Hand-over after the visit to the restaurant-equipment dealer

The dealer leases machines to mid-size restaurants that are short of runners. They want a food delivery robot: a self-driving base that carries dishes on three trays from kitchen to table, with a touch screen and speech for guests. They will take 100 a year.

What it must do:
- Carry 5 kg per tray. Each tray needs a clear flat circle of 380 mm with 170 mm free above it, at 450 to 1,100 mm from the floor so that seated guests can reach. A spilt 0.4 litre drink stays on its tray. One spilt on the base must not reach the electrics.
- Drive at 1 m/s. Turn round in an 800 mm aisle with 100 mm free each side. Stand no taller than 1,650 mm and weigh no more than 50 kg empty, as two people carry it.
- Loaded, climb 5 degree ramps, cross 10 mm sills and stop from 1 m/s within 500 mm, on floors that may be wet. Never drive over a stair edge, forward or backward.
- Have an emergency stop to ISO 13850. Without power it must not roll away on a ramp, yet staff must be able to wheel it aside.
- Work an eight-hour shift on the dealer's stock battery: 25.2 V, 20 Ah, 170 x 150 x 85 mm plus handle. After its reserve, that allows a mean draw of 59 W.
- Charge at the dealer's dock, whose two sprung contacts stand 156 and 174 mm above the floor. Docking may be 30 mm off sideways.
- Use the 10.1 inch display that the software house supports, 229 x 149 x 6 mm.
- Be IP20, for indoor use.
- Let one fitter change the battery or a drive wheel on site with hand tools.

Parts and labour should stay under 5,000 euros. The builder is a small sheet-metal and assembly shop with two fitters and no budget for moulds.

---

**Turning round in an aisle**

The aisle sets the base. With 100 mm free each side, everything must turn inside a 600 mm circle. A square base in that circle has sides of only 424 mm. A round one uses the whole circle, so I take a drum 560 mm across. The charging strips at the back reach furthest: their ends lie 288 mm from the axis, so the robot sweeps 576 mm and leaves 112 mm each side.

To turn on the spot it needs two driven wheels on the drum's middle line, with casters before and behind. The battery goes between the wheels, low down. From its side to the tyre's inner face there are 79 mm, and the wheel's mounting takes 32 of them. A motor with its gearbox in line doesn't fit in the rest, so I buy 5.5 inch hub motors with the drive inside the tyre.

Take 43 kg empty and 58 kg loaded, or 569 N. A 5 degree ramp pulls with 569 x sin 5° = 50 N. Rolling at 3% adds 17 N. That is 67 N, or 67 / 2 x 0.07 = 2.3 N m per wheel, against 5 N m rated and 9 N m peak.

**Keeping the tyres on the floor**

Bolt the wheels rigidly to the chassis and a sill strands the robot. With the front caster on a 10 mm sill, the chassis rises 10 x 198 / 346 = 5.7 mm at the axle, and both tyres hang in the air. So the wheels must be sprung. Vertical slides would need careful alignment. I use two leading arms, 173 mm long, that pivot in bought self-aligning pillow blocks behind the wheels.

Each spring gives 2.4 N/mm x 40 mm = 96 N and acts at 0.7 of the arm. Both together press with 134 N at the tyres. The motors add 58 N, and with the arms' share the tyres carry about 200 N. The casters keep the rest. The axle moves 10.5 mm each way, and rubber washers end the travel.

Arms that moved separately would let a tall body lean on its springs. An aluminium beam, 30 x 25 mm, ties them together: the wheels rise as one, and sideways the robot stands on its full 366 mm track.

The pivot is 71 mm above the floor, so braking presses the tyres down by 71 / 173 = 0.41 of its force. Stopping from 1 m/s in 0.6 s takes 58 x 1.67 = 97 N. The tyres then carry 240 N and need a friction of 0.40. Driving forward lightens them by as much, which costs grip uphill.

Four casters would resist a push on the screen better, but a rigid body on four casters rocks on an uneven floor. I take two twin-wheel casters on the centre line and accept less stability. Each hangs under a bridge bent from 4 mm steel, as sills hit hardest there.

**Two posts, three trays**

A single column behind the trays would carry each 5 kg at a lever of at least 190 mm and block one side. Two posts, one each side, put the load between them and leave front and back open. I choose 30 x 60 mm slotted aluminium profile. Its only machining is sawing and tapping, and its slots take tray brackets, light strips and the head's cables. Two M8 screws hold each foot to the base plate, and an angle ties the post to the upper plate, 171 mm higher. At the top, milled knees and a crossbar close the arch.

The tray rims stand at 505, 734 and 963 mm. Under each tray a 4 mm aluminium carrier spans 456 mm. With 50 N in the middle, the moment is 50 x 456 / 4 = 5,700 N mm. Its 68 mm wide beam alone takes that at 31 MPa. The tray above it is thin formed ABS, whose rim stands 6.4 mm above the mat.

The round head leans back 28 degrees with its centre at 1,311 mm. It then faces the eyes of someone about 1.63 m up and 0.6 m away.

**Covers without moulds**

At 100 a year and 5,000 euros a robot, injection moulds for covers this size are out. The drum's straight sides are 1.5 mm steel, laser-cut flat with all openings, rolled and welded. The curved pan and deck ring are vacuum formed from 3 mm ABS, with 4 degrees of draft and large corners. Small pieces with awkward shapes are printed. Most brackets are laser-cut and bent.

The wall must come off with the mast standing, so it slides down. The upper light ring therefore sits on its own hoop on the chassis, about 1.5 mm inside the wall.

Drink spilt on the deck runs off the plate into a gutter. A foam gasket keeps it from the opening, and two pipes lead it to the floor outside the tyres' tracks. Rubber fills the posts' side slots at deck level.

**Seeing, stopping and power**

I buy two laser scanners, a depth camera and four distance sensors for edges. Two of these see the floor 570 mm ahead of the front caster. Two look 90 mm beyond the rear one, for backing at 0.05 m/s.

The stop button faces up behind the neck, so a blow on it can't tip the robot. One contact tells the motor driver to brake at once. The other starts two timers, which cut the drive supply after a second through separate relays. Spring-applied brakes in the hubs hold 2 x 2.5 / 0.07 = 71 N without current. A button on the neck lifts them while it is held. Fed by the battery alone it would fail with that flat or taken out, so a reserve pack of 24 V and 0.8 Ah, taped to the upper plate, steps in. The lifted brakes draw 0.2 A, so it lasts 0.8 / 0.2 = 4 hours, and it recharges at the dock.

The motor leads leave the hollow shafts in a slack loop. Four guides keep the harness clear of the battery. The head's cables are laid into the posts' rear slots with their plugs on.

**Assembly and service**

Posts, spacers and casters go on the base plate first, then the axle as a unit and its springs, then the upper plate with computer, motor driver and front sensors. Wall and skirt come up from below, and trays, arch and head follow. What is serviced goes in last. The battery lifts out by its handle once six deck screws, two straps and the plugs are undone. A motor drops out downward once the pan and four clamp screws are off and its leads are unplugged, but for that the robot must be raised or laid down. One fitter can't safely lift 43 kg, so a padded trestle has to come with it, to tip it onto.

**Check against the brief**

- Trays: met for room. The least height over the 380 mm circle is about 197 mm, under the head, and surfaces lie at 499 to 957 mm. The 5 kg is met in the middle, by the carrier's 31 MPa against the 240 MPa or so at which 6061-T6 yields. How far the thin plate droops with all of it at one edge is to be worked out and tested.
- Spills: met only on the level, where 0.4 litre stands 2.7 mm deep on the 434 mm mat, below the rim. Missed on a 5 degree ramp, where the drink's surface would rise by 434 x tan 5° = 38 mm across the tray and most of it runs over, and in a hard stop. The trays need a higher rim, to be sized by spilling 0.4 litre in both cases; guests then lift dishes over it. Seepage at the tray screws and the deck's seals are to be tested.
- Aisle and height: met, with 112 mm each side and 1,460 mm. Mass: to be weighed, as the 43 kg are an estimate.
- Speed and ramp: met on a dry floor. At their rated 5 N m the 150 W motors turn at 150 / 5 = 30 rad/s, or 2.1 m/s, and the ramp takes 2.3 N m. To be tested wet: the ramp needs a friction of 67 / 173 = 0.39, and I count on no more than 0.4. The stronger springs named below must be sized to widen that margin, and the stop's.
- Sill: to be tested. It is crossed on momentum at 0.6 m/s. I expect the loaded robot to stick at 0.4 m/s, and full speed to overload the bridge's bends. So sills are marked in the map, and the robot takes them at 0.6 m/s. A guest may still stop it on one, and how it then gets across has to be worked out.
- Stopping: 300 mm plus delay on a dry floor, an estimated 480 mm on a greasy one. To be tested.
- Stair edges: to be tested. Forward the sensors see 570 mm ahead, further than it needs to stop. Backward they see 90 mm, against an estimated 50 mm at 0.3 m/s, but only about 40 mm until the rear caster swings round, and 14 mm in mid-swing, when one of its two wheels reaches 52 mm behind the swivel. So the controller backs it at no more than 0.05 m/s, which leaves at most a sixth of the 50 mm, or 8 mm.
- Emergency stop: to be tested against the standard.
- Holding and wheeling aside: holding is met, 71 N against 50 N, where the floor gives the tyres a friction of 50 / 180 = 0.28. Wheeling aside is met too: the release button lets it roll, from the reserve pack when the battery is flat or taken out.
- Eight hours at 59 W: missed at full load, to be tested with less. The electronics at full load take 12 x 2.2 + 12 x 1.3 + 5 x 2.4 = 54 W, and converter losses and driving bring that above 59 W. The shift lasts only if they idle for part of it. So between runs the lights and screen go dark and the computers slow down; the saving has to be measured.
- Dock: met. The strips are 96 mm long, at 156 and 174 mm. Docked 30 mm off, a contact still lies 48 - 30 = 18 mm from the strip's end.
- Display and battery: met. The bezel's opening is 231 x 151 mm, and the upper plate's 186 x 164 mm.
- Speech: met for speaking, as two speakers sit behind the wall's vents. It can't listen, as it has no microphone. We must ask the dealer whether guests should be able to talk to it; if so, it needs one.
- IP20: missed from below and through the front scanner's slot. The pan's caster openings are 168 mm across and the bridges over them 84 mm wide, which leaves gaps of 42 mm where IP20 allows 12.5 mm. They need hoods, and so do the rear distance sensors' openings. The slot is 22 mm high, and the baffle behind it ends 45 mm below the upper plate. A larger baffle must close off the scanner all round, with no gap or window over 12 mm.
- On-site service: to be tested.
- Cost: not costed. Parts and labour have to be added up against the 5,000 euros before release. Stock profile, flat-cut sheet, formed covers and bought drives serve it.

The main weakness is a push on the screen. Empty, the casters carry 422 - 200 = 222 N. With the weight centred over the axle, the one farther from it has 222 x 148 / 346 = 95 N, so 95 x 346 / 1,311 = 25 N lifts it. I estimate that 42 N diagonally tips the robot. It must not be leant on, and should be wheeled by its posts, low down. Guests and children will lean on it all the same, so skids must go under the drum's edge all round, just clear of sills and ramps, with gaps where the two rear distance sensors look out. Their height, and ballast within the 50 kg with stronger springs to keep the tyres' grip, have to be worked out and a push on the screen tested.

The model that follows doesn't have the higher tray rims, the skids, the ballast, the stronger springs, the hoods, the larger baffle and the trestle yet. We can't release it until all of them are built and tested.

design.py (build123d, millimetres) builds the pieces and their assembly, and ends with product, the parts list, where each made piece names the folder of its shop programs. Part 1 of 4:

FILE: design.py
"""Three-tray restaurant delivery robot: a round base on two sprung hub motors, two lit posts, an arch and a round screen head."""

import functools
import math

from build123d import *
from build123d.topology import SkipClean

# Pieces and places are drawn with the front toward -y and the robot's left toward +x; angles round the base count
# from the front toward the left. The whole robot then stands turned by HEADING, so that it drives along +x.

HEADING = 90

# ---- Base covers
BASE_R = 280
PAN_FLOOR, PAN_TOP, PAN_WALL = 37, 66, 2.6                # inside of the floor; 3 mm sheet as it thins in forming
DECK_SEAT, DECK_CROWN, DECK_EDGE, DECK_WALL = 323, 328.5, 300, 2.6
DECK_OPENING_R, DECK_STEP_R, MAT_NOTCH = 200, 231, 16
COVER_CORNER, COVER_DRAFT, COVER_SHEET = 27, 4, 3
DECK_PLATE_R, DECK_PLATE_T, MAT_T = 226, 2, 1.5                                       # deck plate and mat pass between the posts
GASKET_R, GASKET_T, GASKET_FITTED, GASKET_LOBE_D = (203, 209), 3, 2, 18
DRAIN, DRAIN_XY, DRAIN_HOLE_D = (10, 1), (214, -54), 12                               # pipe: diameter and wall; its mouth in the gutter
DRAIN_LEAN = 5                                                                        # outward, so that the pipes end 33 outboard of the tyres' tracks
GUTTER_Z = DECK_SEAT + DECK_WALL
DECK_PLATE_Z = GUTTER_Z + GASKET_FITTED
DECK_SCREW_R, DECK_SCREW_ANGLES = 215, (0, 45, 135, 180, 225, 315)
WALL_R, WALL_T, WALL_Z0, WALL_Z1 = 276, 1.5, 110, 305
SKIRT_R, SKIRT_Z0, LAP = 274, 58, 6                       # the wall laps the skirt
SEAM_ANGLE = 157.5                                        # welded seam of wall and skirt
FIELD_TOP, FIELD_HALF_TOP, FIELD_HALF_FOOT, FIELD_CORNER = 212, 111, 166, 18
SCAN_Z, SCAN_SLOT = 112, (260, 22, 10)
WINDOW_Z, WINDOW = 186.5, (96, 37)
WINDOW_SCREWS = ((-9.3, 208), (9.3, 208), (0, 161))       # angle, height
LIGHTS, LIGHT_SLOT, LOWER_LIGHT_Z, UPPER_LIGHT_Z = 16, (96, 5), 69.5, 297
LIGHT_RING = (5, 12)
HOOP_R, HOOP_Z0, HOOP_Z1, HOOP_SCREW_Z = 268, 289, 313, 308                           # carries the upper light ring, 1.5 clear of the wall
HOOP_ANGLES, HOOP_BRACKET, HOOP_BRACKET_SCREW_RS = (40, 140, 220, 320), (16, 230), (238, 252)      # width, and the foot's inner end
WALL_SCREW_ANGLES, SKIRT_SCREW_Z, WALL_SCREW_Z = (0, 90, 180, 270), 88, 276
VENT_D, VENT_ROWS, VENT_ROW_PITCH, VENT_TOP = 2.4, 11, 5, 182
VENT_STEP, VENT_FIRST, VENT_COLUMNS = 1.25, 29.375, 13    # degrees; columns in the slanted front end of the band
VENT_GROUP, VENT_GROUPS = 9, 9                            # columns a group, groups a side; the band's rear end
CHARGE_Z, CHARGE_PANEL, CHARGE_PAD, CHARGE_FACE = 165, (144, 84), (112, 72), 282
CHARGE_OPENING, CHARGE_SCREWS = (100, 64), (13.3, 32)     # screws: angle and height from the middle
STRIP, STRIP_ZS, STRIP_STUD_X = (96, 12, 2), (CHARGE_Z - 9, CHARGE_Z + 9), 32
SWITCH_ANGLE, SWITCH_Z, SWITCH_R, SWITCH_SCREW_ANGLE = 208, 252, 272, 6               # the rocker lies sunk, above and beside the dock's face
SWITCH_FLANGE, SWITCH_WELL = (74, 40), (30, 24)
TERMINAL_T, TERMINAL_REACH, TERMINAL_L, M3_NUT_H = 0.8, 7, 9, 2.4

# ---- Chassis
PLATE_R, PLATE_Z, PLATE_T = 262, 42, 3
UPPER_Z, UPPER_T = 216, 4
PLATE_TOP, UPPER_TOP = PLATE_Z + PLATE_T, UPPER_Z + UPPER_T
SPACER_D, SPACER_THREAD, SPACER_XY = 16, 16, ((132, -185), (226, -88), (226, 88), (132, 212))
PILLAR_D, PILLAR_THREAD, PILLAR_SPIGOT = 12, 12, (7, DECK_PLATE_Z - DECK_SEAT)
PAN_SCREW_XY = ((100, 218), (218, 112))
WHEEL_OPENING, CASTER_OPENING_R = (50, 148, 8), 84
BELL_OPENING = (225, 35, 6)                                                           # to x, half width, corner; for the motor's brake
CLAMP_OPENING = (94, 31, 4)                                                           # from x, half width, corner; the motor's lead passes it too
BRIDGE_T, BRIDGE_HALF, BRIDGE_FOOT, BRIDGE_WIDTH, BRIDGE_TONGUE = 4, 88, 120, 84, 24
BRIDGE_SCREW_XY, BRIDGE_LIP = (108, 31.5), SKIRT_R - WALL_T - 0.5                     # 63 apart, as a KP002 pillow block's holes
DROP_XY, DROP_TOE, DROP_TILT, DROP_LEAF_L = (187, 96), 8, 66, 28                      # behind the wheels, looking back
FAR_XY, FAR_TOE, FAR_TILT, FAR_LEAF_L = (58, -176), 18, 77, 43                        # on the front caster bridge, looking out through the scanner's slot
DROP_BRACKET, DROP_SEAT, DROP_SCREW_XY = (48, 18), 11, (14, 12)                       # width and foot; the sensor's place below the leaf's tip
DROP_PITCH, DROP_WINDOW, FAR_WINDOW = 37, (29, 10), (32, 13, 3)
DROP_PLATE_OPENING, DROP_PAN_OPENING = (30, 30, 10, -47), (28, 26, 4, -62)             # width, length, corner, and place from the bracket's bend
BATTERY, BATTERY_PAD_T, STRAP_X, STRAP = (170, 150, 85), 2, 45, (25, 1.5)
BATTERY_OPENING, BATTERY_HANDLE, BATTERY_SOCKET_XY = (186, 164, 10), (20, 116, 32), (70, 30)
GROMMET_D, GROMMET_XY = 26, ((4, -176), (160, -75), (-160, -75), (122, 104), (-122, 104), (50, 222), (-50, 222))
GUIDE, GUIDE_WINDOW, GUIDE_XY = (22, 6, 80), (14, 46), (104, 45)
GUIDE_FOOT, GUIDE_SCREW_Y, GUIDE_SLIT = (30, 4), 10, 5
BRACKET_T = 2
WALL_BRACKET_W, WALL_BRACKET_IN, WALL_BRACKET_SCREW = 32, 238, (8, 248)
SPEAKER_ANGLES, FAN_ANGLE, SPEAKER_R, SPEAKER_Z = (53, -53), 127, 256, 157
SPEAKER_BRACKET_W, SPEAKER_PITCH, SPEAKER_SCREW, SPEAKER_FLANGE, FAN_T = 66, 50, (20, 240), 6, 15
MOUNT_HALF, MOUNT_BACK, MOUNT_Z0, MOUNT_SCREW_X, MOUNT_SCREW_YS = 60, -206, 150, 54, (-216, -246)
CAMERA, CAMERA_Z, CAMERA_BACK, CAMERA_PITCH, CAMERA_GLASS = (90, 25, 25), 182, -239, 45, (85, 20, 0.8)
SCANNER_Y, SCANNER_SCREW_XY, SCANNER_CABLE_Z = -232, (28, 14), 137
BAFFLE, BAFFLE_Z0, BAFFLE_SCREW_Z = (316, 70, 2), 101, 162
PUCK_D, PUCK_TOP, PUCK_SCREW_XY, PUCK_STANDOFF, PUCK_SEAL = 53, 351, (30, 30), 6, (68, 6)
BOARD_T, BOARD_CORNER, BOARD_STANDOFF = 1.6, 3, 12
BOARD_Z = UPPER_Z + BOARD_STANDOFF
POWER_BOARD, POWER_AT = (200, 116), (0, 144)
POWER_HOLES = [(side * x, y) for side in (-1, 1) for x, y in ((95, -53), (95, 8), (33, 46), (33, -53))]
POWER_PLUGS = {"battery": (-84, -38), "drive": (72, -40), "charge": (-88, -4), "switch": (-35, 2), "release": (-41.5, 12), "stop": (-19, 10), "servo": (-3, 11.5), "status": (16, 11),
               "controller": (-46, 28), "computer": (21, 28), "head": (86, 28), "amplifier": (86, 17), "fan": (86, 7), "right brake": (88, -5), "left brake": (88, -14), "reserve": (88, -27)}
CONTROL_BOARD, CONTROL_AT, CONTROL_HOLE_XY = (90, 80), (68, -128), (40, 35)
CONTROL_PLUGS = {"supply": (-26, 32), "driver": (-4, 33), "status": (16, 33), "computer": (-38, 14), "battery": (-38, -4),
                 "left post": (38, 21), "right post": (38, 7), "upper ring": (38, -7), "lower ring": (38, -21),
                 "drop 1": (24, -33), "drop 2": (8, -33), "drop 3": (-8, -33), "drop 4": (-24, -33)}
COMPUTER, COMPUTER_AT, COMPUTER_FLANGE, COMPUTER_SCREW_XY = (100, 100, 42), (-66, -134), (128, 48, 2), (58, 18)
PORT_Z, DRIVER_PLUG_YS = 18, (-18, -6, 6, 18)
DRIVER, DRIVER_AT, DRIVER_SCREW_XY = (150, 97, 31), (0, 146), (70, 30)
AMPLIFIER, AMPLIFIER_AT, AMPLIFIER_HOLE_XY = (54, 44), (-140, 0), (23, 18)
RESERVE, RESERVE_AT = (45, 74, 32), (142, -3)                                         # lifts the brakes when the battery is flat or out

# ---- Drive wheels, suspension and casters
WHEEL_D, WHEEL_W, WHEEL_X = 140, 38, 183
AXLE_Z = WHEEL_D / 2
SHAFT_D, SHAFT_FLATS, SHAFT_BORE, SHAFT_END = 15, 12, 7.5, 60
HUB_R, HUB_HALF, AIR_GAP_R, STACK = 56, 21, 49, 24
BELL_R, BELL_END, BRAKE_Z, DISC_Z = 33, 39, (22, 36), (24, 27)                        # the brake, on the hub's outer side
CASTER_Y, CASTER_TRAIL, CASTER_D, CASTER_W, CASTER_X = 173, 25, 75, 22, 35            # the rear caster
CASTER_TOP, CASTER_SCREW = 96, 23
# Both wheels lead on long arms, which a beam ties together: they rise as one, and the body can't lean on its springs.
# The tyres carry 200 N at rest. Braking presses them down by 0.4 x its force, so they brake with 95 N on a wet floor (friction 0.4);
# thrust lightens them as much, so the drive can't lift the front caster. A 10 mm sill is taken at 0.6 m/s.
PILLOW, PILLOW_R, PILLOW_RING, PILLOW_CENTRE = (16, 80, 6), 21, (24, 22), 22          # KP002 pillow block, on the rear caster bridge's foot
PILLOW_Z = PLATE_TOP + BRIDGE_T
PIVOT_X, PIVOT_Y, PIVOT_Z, SWING = BRIDGE_SCREW_XY[0], CASTER_Y, PILLOW_Z + PILLOW_CENTRE, 3.5      # 10.5 up and down at the axle
ARM_X, CARRIER, CARRIER_CORNER = 141, (32, 30), 4
TAIL, TAIL_YS, PIN_D, PIN_PRESS = 20, (124, 140, 188), 12, 0.04                       # the arm's narrow end: width; where the taper begins and ends, and the tip
BEAM_Y, BEAM, BEAM_REBATE, BEAM_SCREW_XY = 102, (30, 25), 5, (8, 8)                   # above the rear caster's wheels
SADDLE_HALF, CLAMP, CLAMP_GAP, CLAMP_SCREW_XY = 28, (32, 52, 12), 0.5, (8, 17)
CLAMP_COUNTERBORE, CLAMP_THREAD = (11, 6.5), 12
ROD_Y, ROD_D, ROD_SLOT, ROD_THREAD_Z, ROD_TOP = 52, 10, (11.5, 16), 128, 228
ROD_TAP, ROD_CENTRE, STOP_WASHER, UPPER_STOP_Z = 16, 3, (18, 10.5, 2), 91
SPRING_D, SPRING_WIRE, SPRING_COILS, SPRING_FREE, SPRING_FITTED = 28, 2.5, 10, 96, 56 # 2.4 N/mm, 96 N at 0.7 of the arm; over half of the weight stays on the casters
SPRING_POCKET, SEAT_D, SEAT_H, SEAT_BORE, SEAT_WEB = (29, 2), 30, 12, 10.5, 3
SHAFT_SLOT, ARM_OUT = SHAFT_D + 0.2, ARM_X + CARRIER[0] / 2
PIN_JOURNAL = ARM_X - TAIL / 2 - (PIVOT_X + PILLOW[0] / 2 - PILLOW_RING[1])
CARRIER_Z0 = AXLE_Z - CARRIER[1] / 2
CARRIER_Z1 = CARRIER_Z0 + CARRIER[1]
SPRING_Z = CARRIER_Z1 - SPRING_POCKET[1]
SEAT_Z = SPRING_Z + SPRING_FITTED
SEAT_SPIGOT_D, SEAT_SPIGOT = STOP_WASHER[0], SEAT_Z - UPPER_STOP_Z - STOP_WASHER[2]

# ---- Posts and arch: 30 x 60 profile of the 30 series, slot 8
POST_X, PROFILE, PROFILE_CORNER, SLOT_Y = 243, (30, 60), 2, 15
SLOT_MOUTH, SLOT_LIP, SLOT_WIDE, SLOT_SIDE, SLOT_DEEP, CORE_D = 8.2, 2.2, 16.5, 5, 9, 6.8
POST_IN, POST_OUT, POST_FACE = POST_X - PROFILE[0] / 2, POST_X + PROFILE[0] / 2, PROFILE[1] / 2
POST_TOP, POST_TAP = 1076, 20
MAST_CABLE_Y = 24                                                                     # the head's leads lie in the rear slots, under their covers
ANGLE_LEG, ANGLE_T, ANGLE_L, ANGLE_HOLE = 40, 4, 56, 25
BLOCK_GRIP, COUNTERBORE_D = 8.5, 10                                                   # under the heads of M5 x 16 slot screws
FOOT, FOOT_TOP, FOOT_SCREW_Z = (54, 84), 348, 313
DECK_NOTCH, PLUG_NOTCH = (223, 261, 33, 4), (16, 39)                                  # from x, to x, half width, corner; width and end of a way for plugs
SEAL_T, SEAL_SQUEEZE, PLUG_SEAT_W = 6, 0.6, 20                                        # rubber that closes slots and plug way, level with the foot's top
SHELL, FIT = 3, 0.4                                                                   # wall of printed covers, and play of all covers
COLLAR_LAP, COLLAR_GAP, COLLAR_TAB, COLLAR_SCREW, COLLAR_SLIT = 6, 5, (46, 10), 10.5, 11
ARCH_R = 112
ARCH_Z, ARCH_X = POST_TOP + COLLAR_GAP + COLLAR_LAP, POST_X - ARCH_R
CROWN_Z, CROSSBAR_HALF = ARCH_Z + ARCH_R, ARCH_X - COLLAR_LAP - COLLAR_GAP
CROWN_TOP, CROWN_UNDER = CROWN_Z + PROFILE[0] / 2, CROWN_Z - PROFILE[0] / 2
KNEE_WEB, KNEE_FOOT, KNEE_LEG = (23, 14), (44, 8), COLLAR_GAP + COLLAR_LAP
LID_SCREW_R, LID_SCREW_ANGLES, LID_BOSS_D, LID_GRIP = 105, (20, 70), 9, 5
INLAY, TRIM, TRIM_TAPE = (10, 2), (21, 1), (19, 0.5)
COVER_CAP, COVER_Z0, COVER_GROWTH = (10.4, 1), 331, 2                                 # the diffusers begin inside the foot
COVER_LEG, COVER_BARB = (0.8, 4), 0.35
TRIM_L = POST_TOP - COLLAR_LAP - COLLAR_TAB[1] - FOOT_TOP - 2
LIGHT_STRIP, LIGHT_STRIP_Z = (8, 1.6), 296

# ---- Trays
TRAY_ZS, TRAY_R, TRAY_H, TRAY_WALL = (505, 734, 963), 235, 17, 2.6
TRAY_SEAT, TRAY_RIM_R, TRAY_MAT_R = 10.5, 223.5, 217      # the floor's underside below the rim's top
TRAY_SCREW_R, TRAY_SCREW_ANGLES = 185, (35, 145, 215, 325)
TRAY_CARRIER_T, TRAY_RING, TRAY_BEAM = 4, (205, 165), 68
TRAY_BRACKET, TRAY_BRACKET_SCREW_Y = (14, 60, 16), 25
TRAY_BRACKET_X = POST_IN - TRAY_BRACKET[0] / 2
LIGHT_ZONES = list(zip((COVER_Z0, *TRAY_ZS), (*(z - TRAY_H for z in TRAY_ZS), POST_TOP - COLLAR_LAP)))

# ---- Head, drawn with the glass at z = 0 and its top toward +y
HEAD_R, HEAD_Y, HEAD_Z, HEAD_LEAN = 169, -72, 1311, 28
GLASS_R, GLASS_T, GLASS_TAPE, BEZEL_DEPTH = 163, 3, (12, 1), 11.5
BACK_FLOOR, BACK_EDGE, BACK_WALL = -21.5, -12.5, 2.7
BACK_OUT = BACK_FLOOR - BACK_WALL
HEAD_SCREW_R, HEAD_SCREW_ANGLES = 152, (0, 60, 120, 180, 225, 315)
DISPLAY, SCREEN_PLATE, SCREEN_PLATE_Z, SCREEN_SCREW_XY = (229, 149, 6), (264, 130, 1.5), -10.4, (125, 45)
HEAD_COMPUTER, HEAD_COMPUTER_Y, HEAD_COMPUTER_XY, HEAD_STANDOFF = (100, 72), -22, (46, 32), 8
BACK_OPENING, SCREEN_PAD = (116, 88, 8), (20, 40, 2)
TOUCH_BOARD, TOUCH_AT = (40, 18, 3), (-45, 50)
HEAD_PLATE_R, HEAD_PLATE_T, ANTENNA_Y, ANTENNA_WINDOW = 158, 2, 95, (110, 50, 8)
HEAD_PLATE_TOP = BACK_FLOOR + HEAD_PLATE_T
HEAD_BOLT_X, HEAD_BOLT_YS, HEAD_FLANGE = 76, (-58, 18), (86, -75, 35)
HEAD_BRACKET_T, CHEEK_X, HEAD_FOOT_YS, HEAD_FOOT_SCREW_X = 3, 60, (-28, 22), 48
NECK_HALF, NECK_BACK, NECK_TOP, NECK_CORNER, NECK_FRONT = 90, 27, 1350, 16, -107
NECK_SCREW_X, NECK_BOSSES, SADDLE_PLAY = 60, ((81, -96), (26, 68)), 0.6
POD_HALF, POD_BACK, POD_CORNER, STOP_Y = 40, 76, 8, 46                                # the stop button faces up, so that a blow on it can't tip the robot
RELEASE_Z, RELEASE_D, RELEASE_STROKE = 1270, 16, 2                                    # the button that lifts the brakes, in the pod's back

# ---- Standard parts
CLEAR = {3: 3.4, 4: 4.5, 5: 5.5, 6: 6.6, 8: 9, 10: 11}
PITCH = {3: 0.5, 4: 0.7, 5: 0.8, 6: 1, 8: 1.25, 10: 1.5}
KEY = {3: 2, 4: 2.5, 5: 3, 6: 4, 8: 5}
BUTTON_HEAD = {3: (5.7, 1.65), 4: (7.6, 2.2), 5: (9.5, 2.75), 6: (10.5, 3.3), 8: (14, 4.4)}
CAP_HEAD = {5: 8.5, 6: 10}
SUNK_HEAD = {3: 6.72, 4: 8.96}
CLINCH = {4: (5.4, 7.9, 2), 5: (6.4, 8.7, 2), 6: (8.7, 11, 4)}                        # shank, body, height
STANDOFF_D = {3: 4.2, 4: 7.1}
INSERT_L = {3: 6, 4: 8}

STANDS = (Align.CENTER, Align.CENTER, Align.MIN)
HANGS = (Align.CENTER, Align.CENTER, Align.MAX)
FLIP = Rot(180, 0, 0)
SIDES = [Rot(0, 0, 0), Rot(0, 0, 180)]
HEAD = Pos(0, HEAD_Y, HEAD_Z) * Rot(90 - HEAD_LEAN, 0, 0)


def fourfold(x, y, about=(0, 0)):
    return [(about[0] + i * x, about[1] + j * y) for i, j in ((1, 1), (-1, 1), (-1, -1), (1, -1))]


def both_sides(x, y):
    return [(x, y), (-x, y)]


def round_base(angle, radius):
    return radius * math.sin(math.radians(angle)), -radius * math.cos(math.radians(angle))


def radial(angle, radius, z):
    """A place on a round wall, with z pointing out and y up."""
    return Rot(0, 0, angle) * Pos(0, -radius, z) * Rot(90, 0, 0)


def facing(point, way, along):
    return Location(Plane(point, x_dir=along, z_dir=way))


def level(spots, z, turn=Location()):
    return [(spot if isinstance(spot, Location) else Pos(*spot)) * Pos(0, 0, z) * turn for spot in spots]


def off(places, z, turn=Location()):
    return [place * Pos(0, 0, z) * turn for place in places]


def outline(*corners):
    """A face through corners (x, y) or (x, y, radius)."""
    points = [c[:2] for c in corners]
    turn = sum(a[0] * b[1] - a[1] * b[0] for a, b in zip(points, points[1:] + points[:1]))
    with BuildSketch() as face:
        Polygon(*(points if turn > 0 else points[::-1]), align=None)
        for x, y, *radius in corners:
            if radius:
                fillet(face.vertices().sort_by_distance((x, y, 0))[0], radius[0])
    return face.sketch


def folded(thickness, *middle):
    """The section of a sheet along its middle line, bent with an inner radius of one thickness."""
    with BuildSketch() as section:
        with BuildLine():
            FilletPolyline(*middle, radius=1.5 * thickness)
        trace(line_width=thickness)
    return section.sketch


def formed(tool, wall, z0, z1):
    """The section of a sheet drawn over a round tool, trimmed to z0 and z1."""
    with BuildSketch() as section:
        add(tool)
        offset(amount=wall)
        add(tool, mode=Mode.SUBTRACT)
        with Locations((0, z0)):
            Rectangle(2 * BASE_R, z1 - z0, align=Align.MIN, mode=Mode.INTERSECT)
    return Plane.XZ * section.sketch


def through_wall(flat, outer_r):
    """A cutter square to a rolled wall; flat is drawn unrolled, about the front."""
    middle, steps = outer_r - WALL_T / 2, [k / 6 for k in range(7)]

    def at_depth(depth):
        return Wire([Edge.make_spline([Vector(depth * math.tan(p.X / middle), -depth, p.Y) for p in edge.positions(steps)], parameters=steps)
                     for edge in flat.face().outer_wire().edges()])

    return Solid.make_loft([at_depth(0.7 * middle), at_depth(1.1 * middle)], ruled=True)


def rounded(width, height, radius, z):
    with BuildSketch() as window:
        with Locations((0, z)):
            SlotOverall(width, height) if radius is None else RectangleRounded(width, height, radius)
    return window.sketch


def insert_holes(size, places):
    """Cutters for the blind holes of heat-set inserts, to be subtracted from the part being built."""
    return [place * Solid.make_cylinder((size + 1) / 2, INSERT_L[size] + 1.5, Plane.XY.offset(-INSERT_L[size] - 1.5)) for place in places]


def tapped_end(size, thread):
    """Half section (radius, depth) of a blind tapped hole, from the drill's point to the mouth."""
    core, drilled = (size - PITCH[size]) / 2, thread + 4
    return [(0, drilled + core * math.tan(math.radians(20))), (core, drilled), (core, thread), (size / 2, thread), (size / 2, 0)]


# ======== Base covers

def cover_tool(flat, way, edge, wall, *middle):
    """Section of the tool for pan or deck ring: a flat, a large corner and a drafted side that reaches BASE_R less the wall at the edge."""
    slope = math.tan(math.radians(COVER_DRAFT))
    side = lambda z: BASE_R - wall + slope * way * (z - edge)
    far = edge + way * 20
    return outline(*middle, (side(flat), flat, COVER_CORNER), (side(far), far), (-20, far))


def pan_tool():
    return cover_tool(PAN_FLOOR, 1, PAN_TOP, PAN_WALL, (-20, PAN_FLOOR))


def deck_tool():
    """The middle, which is cut out, rises to the crown, so that it lies on the router's table."""
    middle = [(-20, DECK_CROWN), (DECK_OPENING_R - 25, DECK_CROWN, 8), (DECK_OPENING_R - 15, DECK_SEAT, 8)]
    return cover_tool(DECK_CROWN, -1, DECK_EDGE, DECK_WALL, *middle, (DECK_STEP_R, DECK_SEAT, 8), (DECK_STEP_R + 5, DECK_CROWN, 5))


def drains_at(z):
    """Where the two pipes pass a height."""
    x = DRAIN_XY[0] + (GUTTER_Z - z) * math.tan(math.radians(DRAIN_LEAN))
    return [(x, DRAIN_XY[1]), (-x, -DRAIN_XY[1])]


DRAINS, PAN_DRAINS = [side * Pos(*DRAIN_XY, GUTTER_Z) * Rot(0, -DRAIN_LEAN, 0) for side in SIDES], drains_at(PAN_FLOOR - PAN_WALL / 2)
PAN_SCREWS = [p for xy in PAN_SCREW_XY for p in fourfold(*xy)]
DROP_PLACES = [Pos(x, y) * Rot(0, 0, 180 - math.copysign(DROP_TOE, x)) for x, y in both_sides(*DROP_XY)]
FAR_PLACES = [Pos(x, y) * Rot(0, 0, math.copysign(FAR_TOE, x)) for x, y in both_sides(*FAR_XY)]
DECK_SCREWS = [round_base(a, DECK_SCREW_R) for a in DECK_SCREW_ANGLES]
DECK_RING_HOLES = ((PILLAR_SPIGOT[0] + 1, DECK_SCREWS), (DRAIN[0] + 0.4, drains_at(GUTTER_Z - DECK_WALL / 2)))
BOARD_SCREWS = [(POWER_AT[0] + x, POWER_AT[1] + y) for x, y in POWER_HOLES] + fourfold(*CONTROL_HOLE_XY, CONTROL_AT) + fourfold(*AMPLIFIER_HOLE_XY, AMPLIFIER_AT)


def wheel_openings():
    """For the drive wheels with their brakes"""
    end, half, corner = BELL_OPENING
    with BuildSketch() as openings:
        with Locations(*both_sides(WHEEL_X, 0)):
            RectangleRounded(*WHEEL_OPENING)
        with Locations(*both_sides((WHEEL_X + end) / 2, 0)):
            RectangleRounded(end - WHEEL_X, 2 * half, corner)
    return openings.sketch


def pan_openings():
    """For the drive wheels, the casters and the rear drop sensors"""
    with BuildSketch() as openings:
        add(wheel_openings())
        with Locations((0, CASTER_Y), (0, -CASTER_Y)):
            Circle(CASTER_OPENING_R)
        add([place * rounded(*DROP_PAN_OPENING) for place in DROP_PLACES])
    return openings.sketch


def make_bottom_pan():
    with BuildPart() as pan:
        revolve(formed(pan_tool(), PAN_WALL, 0, PAN_TOP), Axis.Z)
        extrude(pan_openings(), PAN_TOP, mode=Mode.SUBTRACT)
        with Locations(*[(x, y, PAN_FLOOR) for x, y in PAN_SCREWS]):
            Hole(CLEAR[5] / 2, 5)      # wide holes let the plastic grow on the steel plate
        with Locations(*[(x, y, PAN_FLOOR) for x, y in PAN_DRAINS]):
            Hole(DRAIN_HOLE_D / 2, 5)
    return pan.part


def deck_openings():
    x0, x1, half, corner = DECK_NOTCH
    width, end = PLUG_NOTCH
    notch = outline((x0, -half, corner), (x1, -half, corner), (x1, half, corner), (POST_X + width / 2, half), (POST_X + width / 2, end, corner),
                    (POST_X - width / 2, end, corner), (POST_X - width / 2, half), (x0, half, corner))
    with BuildSketch() as openings:
        Circle(DECK_OPENING_R)
        add([notch, notch.mirror(Plane.YZ)])
    return openings.sketch


def make_deck_ring():
    with BuildPart() as ring:
        revolve(formed(deck_tool(), DECK_WALL, DECK_EDGE, FOOT_TOP), Axis.Z)
        extrude(deck_openings(), FOOT_TOP, mode=Mode.SUBTRACT)
        for d, spots in DECK_RING_HOLES:
            with Locations(*[(x, y, GUTTER_Z) for x, y in spots]):
                Hole(d / 2, 5)
    return ring.part


def make_deck_gasket():
    """Closed-cell foam under the deck plate, squeezed until that meets the pillars; it keeps spilt drink in the gutter"""
    with BuildPart() as gasket:
        with BuildSketch():
            Circle(GASKET_R[1])
            Circle(GASKET_R[0], mode=Mode.SUBTRACT)
            with Locations(*DECK_SCREWS):
                Circle(GASKET_LOBE_D / 2)
                Circle(PILLAR_SPIGOT[0] / 2, mode=Mode.SUBTRACT)
        extrude(amount=GASKET_T)
    return gasket.part


def make_drain_pipe():
    """Leads what is spilt on the deck from the gutter, at z = 0, to the floor beside the tyre's track"""
    return ring(DRAIN[0], DRAIN[0] - 2 * DRAIN[1], PAN_FLOOR - PAN_WALL - GUTTER_Z - 1, -0.5)


def make_lidar_seal():
    """Closed-cell foam, squeezed from 6 to 4 between the lidar's flange and the deck plate"""
    return ring(PUCK_SEAL[0], PUCK_D, 0, PUCK_SEAL[1])


def deck_disc(hole_d):
    with BuildSketch() as disc:
        Circle(DECK_PLATE_R)
        with Locations((POST_X, 0), (-POST_X, 0)):
            RectangleRounded(FOOT[0] + 2, FOOT[1] + 2, 6, mode=Mode.SUBTRACT)
        Circle(hole_d / 2, mode=Mode.SUBTRACT)
    return disc.sketch


def make_deck_plate():
    with BuildPart() as plate:
        extrude(deck_disc(PUCK_D + 2), DECK_PLATE_T)
        with Locations(*DECK_SCREWS):
            Hole(CLEAR[4] / 2)
        with Locations(*fourfold(*PUCK_SCREW_XY)):
            Hole(STANDOFF_D[3] / 2)
    return plate.part


def make_deck_mat():
    """Stretched round the lidar; its rim is notched at the screws."""
    with BuildPart() as mat:
        with BuildSketch():
            add(deck_disc(PUCK_D - 1))
            with Locations(*[Rot(0, 0, a) * Pos(0, -DECK_PLATE_R) for a in DECK_SCREW_ANGLES]):
                SlotCenterToCenter(2 * (DECK_PLATE_R - DECK_SCREW_R), MAT_NOTCH, rotation=90, mode=Mode.SUBTRACT)
        extrude(amount=MAT_T)
    return mat.part


def wall_notch():
    """The front field, unrolled: the wall is cut away over it."""
    foot, far = WALL_Z0 - 0.3, FIELD_HALF_FOOT + 25
    half = [(far, foot - 10), (far, foot), (FIELD_HALF_FOOT, foot, FIELD_CORNER), (FIELD_HALF_TOP, FIELD_TOP, FIELD_CORNER)]
    return outline(*half, *[(-x, *rest) for x, *rest in half[::-1]])


def skirt_field():
    """The front field, unrolled: the skirt rises behind the wall's notch."""
    half = [(FIELD_HALF_FOOT + LAP, WALL_Z0), (FIELD_HALF_TOP + LAP / 2, FIELD_TOP + LAP, FIELD_CORNER + LAP)]
    return outline(*half, *[(-x, *rest) for x, *rest in half[::-1]])


def vents(first, columns):
    """Angle and height of the staggered vents in so many columns."""
    return [(first + (column + row % 2 / 2) * VENT_STEP, VENT_TOP - row * VENT_ROW_PITCH) for row in range(VENT_ROWS) for column in range(columns)]


VENT_END = [(a, z) for a, z in vents(VENT_FIRST, VENT_COLUMNS) if a >= VENT_FIRST + (VENT_TOP - z) / VENT_ROW_PITCH * VENT_STEP / 2]
VENT_GROUP_ANGLES = [VENT_FIRST + (VENT_COLUMNS + k * VENT_GROUP) * VENT_STEP for k in range(VENT_GROUPS)]
LIGHT_ANGLES = [(k + 0.5) * 360 / LIGHTS for k in range(LIGHTS)]
CHARGE_SCREW_SPOTS = fourfold(*CHARGE_SCREWS, about=(180, CHARGE_Z))
SWITCH_SCREW_SPOTS = [(SWITCH_ANGLE + a, SWITCH_Z) for a in (SWITCH_SCREW_ANGLE, -SWITCH_SCREW_ANGLE)]
PANEL_SCREW_SPOTS = CHARGE_SCREW_SPOTS + SWITCH_SCREW_SPOTS
SWITCH_OPENING = [size + 2 * SHELL + 1 for size in SWITCH_WELL]


def wall_pins(d, outer_r, spots):
    pin = Solid.make_cylinder(d / 2, 2 * WALL_T, Plane.XY.offset(-1.5 * WALL_T))
    return [radial(a, outer_r, z) * pin for a, z in spots]


def vent_patch(first, columns):
    """The piece of wall that holds so many columns of vents."""
    z0, z1 = VENT_TOP - (VENT_ROWS - 0.5) * VENT_ROW_PITCH, VENT_TOP + VENT_ROW_PITCH / 2
    section = Plane.XZ * outline((WALL_R - WALL_T, z0), (WALL_R, z0), (WALL_R, z1), (WALL_R - WALL_T, z1)).face()
    return Rot(0, 0, first - VENT_STEP / 4 - 90) * Solid.revolve(section, columns * VENT_STEP, Axis.Z)


@functools.cache
def make_wall():
    with BuildPart() as wall:
        with BuildSketch(Plane.XY.offset(WALL_Z0)):
            Circle(WALL_R)
            Circle(WALL_R - WALL_T, mode=Mode.SUBTRACT)
        extrude(amount=WALL_Z1 - WALL_Z0)
        light = through_wall(rounded(*LIGHT_SLOT, 1, UPPER_LIGHT_Z), WALL_R)
        add([through_wall(wall_notch(), WALL_R), *[Rot(0, 0, a) * light for a in LIGHT_ANGLES],
             Rot(0, 0, 180) * through_wall(rounded(*CHARGE_OPENING, 6, CHARGE_Z), WALL_R),
             Rot(0, 0, SWITCH_ANGLE) * through_wall(rounded(*SWITCH_OPENING, 6, SWITCH_Z), WALL_R),
             *wall_pins(CLEAR[4], WALL_R, [(a, WALL_SCREW_Z) for a in WALL_SCREW_ANGLES]),
             *wall_pins(CLINCH[4][0], WALL_R, PANEL_SCREW_SPOTS)], mode=Mode.SUBTRACT)
        # The vent band: its slanted front ends, then one group of columns repeated along each side
        band = vent_patch(VENT_GROUP_ANGLES[0], VENT_GROUP * VENT_GROUPS)
        add([band, band.mirror(Plane.YZ), *wall_pins(VENT_D, WALL_R, [(s * a, z) for s in (1, -1) for a, z in VENT_END])], mode=Mode.SUBTRACT)
    group = vent_patch(0, VENT_GROUP).cut(*wall_pins(VENT_D, WALL_R, vents(0, VENT_GROUP))).solid()
    other = group.mirror(Plane.YZ)
    with SkipClean():
        return wall.part.fuse(*[Rot(0, 0, a) * group for a in VENT_GROUP_ANGLES], *[Rot(0, 0, -a) * other for a in VENT_GROUP_ANGLES], glue=True)


def make_skirt():
    with BuildPart() as skirt:
        with BuildSketch(Plane.XY.offset(SKIRT_Z0)) as hoop:
            Circle(SKIRT_R)
            Circle(SKIRT_R - WALL_T, mode=Mode.SUBTRACT)
        extrude(amount=WALL_Z1 - SKIRT_Z0)
        add(through_wall(skirt_field(), SKIRT_R), mode=Mode.INTERSECT)
        extrude(hoop.sketch, WALL_Z0 + LAP - SKIRT_Z0)
        light = through_wall(rounded(*LIGHT_SLOT, 1, LOWER_LIGHT_Z), SKIRT_R)
        add([through_wall(rounded(*SCAN_SLOT, SCAN_Z), SKIRT_R), through_wall(rounded(*WINDOW, None, WINDOW_Z), SKIRT_R),
             *[Rot(0, 0, a) * light for a in LIGHT_ANGLES], *wall_pins(CLEAR[3], SKIRT_R, WINDOW_SCREWS),
             *wall_pins(CLEAR[4], SKIRT_R, [(a, SKIRT_SCREW_Z) for a in WALL_SCREW_ANGLES])], mode=Mode.SUBTRACT)
    return skirt.part


def light_ring(seat_r, way):
    """Side-lit silicone LED strip, stuck round the outside (1) or inside (-1) of a hoop; its ends meet behind."""
    back, half = seat_r + way * 0.05, LIGHT_RING[1] / 2
    with BuildPart() as ring:
        section = outline((back + way * LIGHT_RING[0], -half, 1), (back, -half), (back, half), (back + way * LIGHT_RING[0], half, 1))
        revolve(Rot(0, 0, 91) * (Plane.XZ * section), Axis.Z, 358)
    return ring.part


def make_upper_light_ring():
    return light_ring(HOOP_R, 1)


def make_lower_light_ring():
    return light_ring(SKIRT_R - WALL_T, -1)


def make_light_hoop():
    """Holds the upper light ring on the chassis, so that the wall slides down past it"""
    with BuildPart() as hoop:
        with BuildSketch(Plane.XY.offset(HOOP_Z0)):
            Circle(HOOP_R)
            Circle(HOOP_R - WALL_T, mode=Mode.SUBTRACT)
        extrude(amount=HOOP_Z1 - HOOP_Z0)
        add(wall_pins(CLEAR[3], HOOP_R, [(a, HOOP_SCREW_Z) for a in HOOP_ANGLES]), mode=Mode.SUBTRACT)
    return hoop.part


STRIP_STUDS = [(x, z) for z in STRIP_ZS for x in (STRIP_STUD_X, -STRIP_STUD_X)]
REAR = facing((0, CHARGE_FACE, 0), (0, 1, 0), (-1, 0, 0))


def make_charge_panel():
    """Insulates the two charging strips, which are the rearmost of the robot"""
    with BuildPart() as panel:
        extrude(REAR * rounded(*CHARGE_PANEL, 8, CHARGE_Z), -25)
        Cylinder(WALL_R + SHELL, WALL_Z1, align=STANDS, mode=Mode.INTERSECT)
        extrude(REAR * rounded(*CHARGE_PAD, 8, CHARGE_Z), -25)
        Cylinder(WALL_R, WALL_Z1, align=STANDS, mode=Mode.SUBTRACT)
        extrude(REAR * Pos(0, 0, -SHELL) * rounded(*CHARGE_OPENING, 6, CHARGE_Z), -25, mode=Mode.SUBTRACT)
        with Locations(*[REAR * Pos(x, z) for x, z in STRIP_STUDS]):
            Hole(CLEAR[4] / 2, 5)
        with Locations(*[radial(a, WALL_R + SHELL, z) for a, z in CHARGE_SCREW_SPOTS]):
            Hole(CLEAR[4] / 2, 5)
    return panel.part


SWITCH_SEAT = radial(SWITCH_ANGLE, SWITCH_R, SWITCH_Z)


def make_switch_cup():
    """Keeps the power switch below the wall's face, out of the way of feet and chairs; drawn at the front"""
    seat = radial(0, SWITCH_R, SWITCH_Z)
    with BuildPart() as cup:
        extrude(seat * rounded(*SWITCH_FLANGE, 8, 0), 10)
        Cylinder(WALL_R, WALL_Z1, align=STANDS, mode=Mode.SUBTRACT)
        extrude(seat * Pos(0, 0, -SHELL) * rounded(*[size + 2 * SHELL for size in SWITCH_WELL], 6, 0), 13)
        Cylinder(WALL_R + SHELL, WALL_Z1, align=STANDS, mode=Mode.INTERSECT)
        extrude(seat * rounded(*SWITCH_WELL, 3, 0), 10, mode=Mode.SUBTRACT)
        with Locations(seat):
            Box(19.2, 12.9, 10, mode=Mode.SUBTRACT)      # the rocker switch's cut-out
        with Locations(*[radial(a - SWITCH_ANGLE, WALL_R + SHELL, z) for a, z in SWITCH_SCREW_SPOTS]):
            Hole(CLEAR[4] / 2, 5)
    return cup.part


def make_charge_strip():
    with BuildPart() as strip:
        with BuildSketch():
            SlotOverall(*STRIP[:2])
        extrude(amount=STRIP[2])
        with Locations((STRIP_STUD_X, 0, STRIP[2]), (-STRIP_STUD_X, 0, STRIP[2])):
            Hole(3 / 2)      # for clinch studs M3
    return strip.part


# ======== Posts and arch

def slot_outline():
    """One T-slot, from the face at y = 0 inward."""
    root = SLOT_WIDE / 2 - (SLOT_DEEP - SLOT_SIDE)
    half = [(SLOT_MOUTH / 2, 1), (SLOT_MOUTH / 2, -SLOT_LIP), (SLOT_WIDE / 2, -SLOT_LIP, 0.5), (SLOT_WIDE / 2, -SLOT_SIDE, 0.5), (root, -SLOT_DEEP, 0.5)]
    return outline(*half, *[(-x, *rest) for x, *rest in half[::-1]])


def profile_void():
    """The hollow in the middle of the profile."""
    quarter = [(12.8, 4.75, 0.8), (8.5, 4.75, 0.8), (4.25, 9, 0.8)]
    half = quarter + [(-x, y, r) for x, y, r in quarter[::-1]]
    return outline(*half, *[(-x, -y, r) for x, y, r in half])


@functools.cache
def profile_section():
    with BuildSketch() as section:
        RectangleRounded(*PROFILE, PROFILE_CORNER)
        ends = [side * Pos(0, POST_FACE) for side in SIDES]
        flanks = [side * Pos(PROFILE[0] / 2, y) * Rot(0, 0, -90) for side in SIDES for y in (SLOT_Y, -SLOT_Y)]
        add([place * slot_outline() for place in ends + flanks], mode=Mode.SUBTRACT)
        add(profile_void(), mode=Mode.SUBTRACT)
        with Locations((0, SLOT_Y), (0, -SLOT_Y)):
            Circle(CORE_D / 2, mode=Mode.SUBTRACT)
    return section.sketch


def core_threads(length):
    """Both core holes at both ends of a length of profile."""
    return [end * Pos(0, y) for end in (FLIP, Pos(0, 0, length)) for y in (SLOT_Y, -SLOT_Y)]


def tapped_profile(length):
    with BuildPart() as bar:
        extrude(profile_section(), length)
        with Locations(*core_threads(length)):
            Cylinder(8 / 2, POST_TAP, align=HANGS, mode=Mode.SUBTRACT)
    return bar.part


def make_post():
    """Stands on the base plate and is tied to the upper one"""
    return tapped_profile(POST_TOP - PLATE_TOP)


def make_crossbar():
    return tapped_profile(2 * CROSSBAR_HALF)


def cover_section():
    """Clips into a slot: a cap on the face at y = 0, and two legs whose barbs catch behind the lips and let go when it is prised out."""
    cap, leg, barb, tip = COVER_CAP[0] / 2, SLOT_MOUTH / 2 - 0.1, SLOT_MOUTH / 2 + COVER_BARB, -COVER_LEG[1]
    half = [(cap, COVER_CAP[1], 0.4), (cap, 0), (leg, 0), (leg, -SLOT_LIP), (barb, leg - barb - SLOT_LIP), (leg, tip), (leg - COVER_LEG[0], tip), (leg - COVER_LEG[0], 0)]
    return outline(*half, *[(-x, *rest) for x, *rest in half[::-1]])


def slot_cover(length):
    with BuildPart() as cover:
        extrude(cover_section(), length - FIT)
    return cover.part


def make_lower_diffuser():
    return slot_cover(LIGHT_ZONES[0][1] - LIGHT_ZONES[0][0])


def make_middle_diffuser():
    return slot_cover(LIGHT_ZONES[1][1] - LIGHT_ZONES[1][0])


def make_upper_diffuser():
    return slot_cover(LIGHT_ZONES[3][1] - LIGHT_ZONES[3][0])


def make_slot_plug():
    return slot_cover(TRAY_H)


def make_rear_slot_cover():
    """Clips over the head's leads"""
    return slot_cover(POST_TOP - COLLAR_LAP - FOOT_TOP + SEAL_T - COVER_GROWTH)

def make_crossbar_trim():
    return slot_cover(2 * (CROSSBAR_HALF - COLLAR_LAP))


def make_crown_slot_cover():
    """Closes the crossbar's rear slot between collar and neck"""
    return slot_cover(CROSSBAR_HALF - COLLAR_LAP - NECK_HALF)


def make_post_light():
    """Addressable LED strip on the floor of the front slot"""
    with BuildPart() as strip:
        Box(*LIGHT_STRIP, POST_TOP - COLLAR_LAP - LIGHT_STRIP_Z, align=(Align.CENTER, Align.MIN, Align.MIN))
    return strip.part


def make_post_trim():
    with BuildPart() as trim:
        Box(TRIM_L, *TRIM, align=STANDS)
    return trim.part


def make_trim_tape():
    """Lets the plastic trim grow on the post"""
    with BuildPart() as tape:
        Box(TRIM_L - 2, *TRIM_TAPE, align=STANDS)
    return tape.part


def foot_on_deck(rear):
    """Drawn about the robot's axis, as its sole follows the deck ring; rear is the sign of y behind.
    It slides over the slot covers, and a bead of silicone seals it to ring, post and slot seals."""
    width, end = PLUG_NOTCH
    with BuildPart() as foot:
        with BuildSketch(Plane.XY.offset(FOOT_TOP)):
            with Locations((POST_X, 0)):
                RectangleRounded(*FOOT, 5)
        extrude(amount=DECK_EDGE + 5 - FOOT_TOP)
        fillet(foot.edges().group_by(Axis.Z)[-1], 3)
        with BuildSketch(Plane.XZ):
            add(deck_tool())
            offset(amount=DECK_WALL + FIT)
            Rectangle(2 * BASE_R, FOOT_TOP, align=Align.MIN, mode=Mode.INTERSECT)
        revolve(axis=Axis.Z, mode=Mode.SUBTRACT)
        inner = facing((POST_IN, 0, 0), (-1, 0, 0), (0, -1, 0))
        extrude(inner * rounded(COLLAR_TAB[0], 2 * (DECK_SEAT - FOOT_SCREW_Z + 7), 6, DECK_SEAT), SHELL)      # a tab under the deck
        with BuildSketch():
            with Locations((POST_X + FIT, 0)):
                RectangleRounded(PROFILE[0] + 2 * FIT, PROFILE[1] + 2 * FIT, PROFILE_CORNER)
            with Locations((POST_X, 0)):
                Rectangle(COVER_CAP[0] + 4 * FIT, PROFILE[1] + 2 * COVER_CAP[1] + 4 * FIT)
        extrude(amount=FOOT_TOP, mode=Mode.SUBTRACT)
        with Locations((POST_X, rear * end / 2, FOOT_TOP)):      # the way for an RJ45 plug, as in the deck ring, and the seat of its rubber plug
            Box(width, end, FOOT_TOP, align=HANGS, mode=Mode.SUBTRACT)
            Box(PLUG_SEAT_W, end, SEAL_T, align=HANGS, mode=Mode.SUBTRACT)
        with Locations(*[inner * Pos(y, FOOT_SCREW_Z) for y in (SLOT_Y, -SLOT_Y)]):
            Hole(CLEAR[5] / 2, 5)
    return foot.part


def make_foot():
    return foot_on_deck(1)


def make_mirrored_foot():
    return foot_on_deck(-1)


def make_foot_plug():
    """Closes the foot's plug way, bedded in silicone, and is cut free to change a lead; the post's rear face is at y = 0"""
    s = SEAL_SQUEEZE
    half = [(PLUG_SEAT_W / 2 + s, PLUG_NOTCH[1] - POST_FACE + s), (PLUG_SEAT_W / 2 + s, -s), (COVER_CAP[0] / 2 - s, -s), (COVER_CAP[0] / 2 - s, COVER_CAP[1] - s)]
    with BuildPart() as plug:
        extrude(outline(*half, *[(-x, y) for x, y in half[::-1]]), -SEAL_T)
    return plug.part


def make_slot_seal():
    """Fills a post's side slot inside the foot, so that drink which runs down the post stays above the deck; the face is at y = 0"""
    with BuildPart() as seal:
        with BuildSketch():
            add(slot_outline())
            offset(amount=SEAL_SQUEEZE, kind=Kind.INTERSECTION)
            split(bisect_by=Plane.XZ)
        extrude(amount=-SEAL_T)
    return seal.part


def collar(rear):
    """A sleeve over the joint of an elbow (above) and a profile (below z = 0); -x is the inside of the arch, and rear is the sign of y behind."""
    inner, half, tip = -PROFILE[0] / 2, COLLAR_TAB[0] / 2, -COLLAR_LAP - COLLAR_TAB[1]
    with BuildPart() as sleeve:
        with BuildSketch(Plane.XY.offset(-COLLAR_LAP)):
            RectangleRounded(PROFILE[0] + 2 * SHELL, PROFILE[1] + 2 * SHELL, PROFILE_CORNER + 1)
        extrude(amount=2 * COLLAR_LAP + COLLAR_GAP)
        extrude(Plane.YZ * outline((-half, 0), (-half, tip, 5), (half, tip, 5), (half, 0)), SHELL - inner, both=True)
        for shift, depth in ((FIT, tip), (0, COLLAR_LAP + COLLAR_GAP)):
            with BuildSketch():
                with Locations((shift, 0)):
                    RectangleRounded(PROFILE[0] + 2 * FIT, PROFILE[1] + 2 * FIT, PROFILE_CORNER)
            extrude(amount=depth, mode=Mode.SUBTRACT)
        with Locations((0, rear * POST_FACE)):
            Box(COLLAR_SLIT, 4 * SHELL, 4 * COLLAR_LAP, mode=Mode.SUBTRACT)      # the leads are laid in through it
        with Locations(*[facing((inner, y, -COLLAR_SCREW), (-1, 0, 0), (0, 0, 1)) for y in (SLOT_Y, -SLOT_Y)]):
            Cylinder(CLEAR[5] / 2, SHELL, align=STANDS, mode=Mode.SUBTRACT)
    return sleeve.part


def make_collar():
    return collar(1)


def make_mirrored_collar():
    return collar(-1)


# Elbow and lid are drawn about the centre of their bend, from the post (+x) to the crown (+z); the knee is turned on by half the bend, as it lies in its block
BEND, KNEE_TURN = Axis((0, 0, 0), (0, -1, 0)), 45
KNEE_IN_BLOCK = Rot(0, -KNEE_TURN, 0)
KNEE_FEET = [Pos(ARCH_R, 0, KNEE_FOOT[1] - KNEE_LEG), facing((KNEE_FOOT[1] - KNEE_LEG, 0, ARCH_R), (1, 0, 0), (0, 0, 1))]
KNEE_SCREWS = [foot * Pos(0, y) for foot in KNEE_FEET for y in (SLOT_Y, -SLOT_Y)]
LID_SCREWS = [Rot(0, -a, 0) * facing((LID_SCREW_R, 0, 0), (0, 1, 0), (1, 0, 0)) for a in LID_SCREW_ANGLES]
LID_Y, ELBOW_BOSS_Y = POST_FACE - SHELL, -KNEE_WEB[1] / 2


def knee_outline(grown=0):
    """Seen from the front."""
    inner, outer, end = ARCH_R - KNEE_WEB[0] / 2 - grown, ARCH_R + KNEE_WEB[0] / 2 + grown, -KNEE_LEG - grown
    with BuildSketch() as knee:
        with BuildLine():
            CenterArc((0, 0), outer, 0, 90)
            Polyline((0, outer), (end, outer), (end, inner), (0, inner))
            CenterArc((0, 0), inner, 90, -90)
            Polyline((inner, 0), (inner, end), (outer, end), (outer, 0))
        make_face()
    return knee.sketch.rotate(Axis.Z, KNEE_TURN)


def make_knee():
    """Bolts the crossbar to a post inside the elbow, and carries the head and a lift by the arch"""
    with BuildPart() as knee:
        extrude(Plane.XZ * knee_outline(), KNEE_WEB[1] / 2, both=True)
        with Locations(KNEE_IN_BLOCK):
            with Locations(*KNEE_FEET):
                Box(KNEE_WEB[0], *KNEE_FOOT, align=HANGS)
            with Locations(*KNEE_SCREWS):
                Hole(CLEAR[8] / 2, KNEE_FOOT[1])
            with Locations(*LID_SCREWS):
                Hole(CLEAR[3] / 2)
    return knee.part


def gabled(half_width, half_height):
    """A hollow whose ends slope at 45 degrees, so that it prints without supports."""
    eaves = half_height - half_width
    return outline((0, half_height), (half_width, eaves), (half_width, -eaves), (0, -half_height), (-half_width, -eaves), (-half_width, eaves))


def make_elbow():
    """A shell that goes over the knee from the front; its rear is open for the lid"""
    with BuildSketch() as section:
        with Locations((ARCH_R, 0)):
            RectangleRounded(*PROFILE, PROFILE_CORNER)
        with Locations((ARCH_R, -POST_FACE)):
            Rectangle(INLAY[0] + 2 * FIT, 2 * INLAY[1], mode=Mode.SUBTRACT)
        with Locations(*[(ARCH_R - PROFILE[0] / 2, y) for y in (SLOT_Y, -SLOT_Y)]):
            add(gabled(1.2, 3), mode=Mode.SUBTRACT)      # the post's inner slots run on as grooves
        with Locations((ARCH_R, INLAY[1] + SHELL - POST_FACE)):
            Rectangle(PROFILE[0] - 2 * SHELL, PROFILE[1], align=(Align.CENTER, Align.MIN), mode=Mode.SUBTRACT)
    with BuildPart() as elbow:
        revolve(section.sketch, BEND, 90)
        split(bisect_by=Plane.XZ.offset(FIT - LID_Y), keep=Keep.TOP)
        extrude(section.sketch, -COLLAR_LAP)
        extrude(section.sketch.rotate(BEND, 90), COLLAR_LAP)
        with Locations(*off(LID_SCREWS, ELBOW_BOSS_Y)):
            Cylinder(LID_BOSS_D / 2, POST_FACE + ELBOW_BOSS_Y - SHELL, align=HANGS)
        add(insert_holes(3, off(LID_SCREWS, ELBOW_BOSS_Y)), mode=Mode.SUBTRACT)
    return elbow.part


def make_elbow_lid():
    """Covers the leads behind the knee; its two screws hold the elbow too"""
    inner, outer, gap = ARCH_R - PROFILE[0] / 2, ARCH_R + PROFILE[0] / 2, math.degrees(FIT / ARCH_R)
    with BuildPart() as lid:
        section = outline((inner, LID_Y), (outer, LID_Y), (outer, POST_FACE, PROFILE_CORNER), (inner, POST_FACE, PROFILE_CORNER))
        revolve(section.rotate(BEND, gap), BEND, 90 - 2 * gap)
        with Locations(*off(LID_SCREWS, -ELBOW_BOSS_Y)):
            Cylinder(LID_BOSS_D / 2, LID_Y + ELBOW_BOSS_Y, align=STANDS)
        with Locations(*off(LID_SCREWS, POST_FACE)):
            CounterBoreHole(CLEAR[3] / 2, 3.1, POST_FACE + ELBOW_BOSS_Y - LID_GRIP)
    return lid.part


def make_elbow_inlay():
    with BuildPart() as inlay:
        with BuildSketch():
            Circle(ARCH_R + INLAY[0] / 2)
            Circle(ARCH_R - INLAY[0] / 2, mode=Mode.SUBTRACT)
            with Locations((FIT / 2, FIT / 2)):
                Rectangle(2 * ARCH_R, 2 * ARCH_R, align=Align.MIN, mode=Mode.INTERSECT)
        extrude(amount=INLAY[1])
    return inlay.part


# ======== Trays, drawn with the rim's top at z = 0

TRAY_SCREWS = [round_base(a, TRAY_SCREW_R) for a in TRAY_SCREW_ANGLES]
TRAY_CARRIER_SCREWS = fourfold(TRAY_BRACKET_X, TRAY_BRACKET_SCREW_Y)
TRAY_FLOOR = TRAY_WALL - TRAY_SEAT


def tray_tool():
    side = lambda z: TRAY_R - TRAY_WALL - math.tan(math.radians(COVER_DRAFT)) * (z + TRAY_H)
    return outline((-20, -TRAY_SEAT), (TRAY_RIM_R, -TRAY_SEAT, 5.5), (TRAY_RIM_R + 1.5, -TRAY_WALL, 3), (side(-TRAY_WALL), -TRAY_WALL, 3), (side(-35), -35), (-20, -35))


def tray_notches():
    with BuildSketch() as notches:
        with Locations((POST_X, 0), (-POST_X, 0)):
            RectangleRounded(PROFILE[0] + 3, PROFILE[1] + 4, 3.5)
    return notches.sketch


def make_tray():
    with BuildPart() as tray:
        revolve(formed(tray_tool(), TRAY_WALL, -TRAY_H, 1), Axis.Z)
        extrude(tray_notches(), -TRAY_H, mode=Mode.SUBTRACT)
        with Locations(*[(x, y, TRAY_FLOOR) for x, y in TRAY_SCREWS]):
            CounterSinkHole(CLEAR[3] / 2, SUNK_HEAD[3] / 2, 5, 90)
    return tray.part


def make_tray_mat():
    with BuildPart() as mat:
        Cylinder(TRAY_MAT_R, MAT_T, align=STANDS)
    return mat.part


def make_tray_carrier():
    """Hidden inside the tray's rim"""
    with BuildPart() as carrier:
        with BuildSketch() as web:
            Circle(TRAY_RING[0])
            Circle(TRAY_RING[1], mode=Mode.SUBTRACT)
            RectangleRounded(2 * POST_IN - 1, TRAY_BEAM, 3)
            fillet([v for v in web.vertices() if abs(v.X) < TRAY_RING[0] and abs(abs(v.Y) - TRAY_BEAM / 2) < 0.01], 15)
        extrude(amount=-TRAY_CARRIER_T)
        with Locations(*TRAY_SCREWS):
            Hole(3 / 2)
        with Locations(*TRAY_CARRIER_SCREWS):
            CounterSinkHole(CLEAR[4] / 2, SUNK_HEAD[4] / 2, None, 90)
    return carrier.part
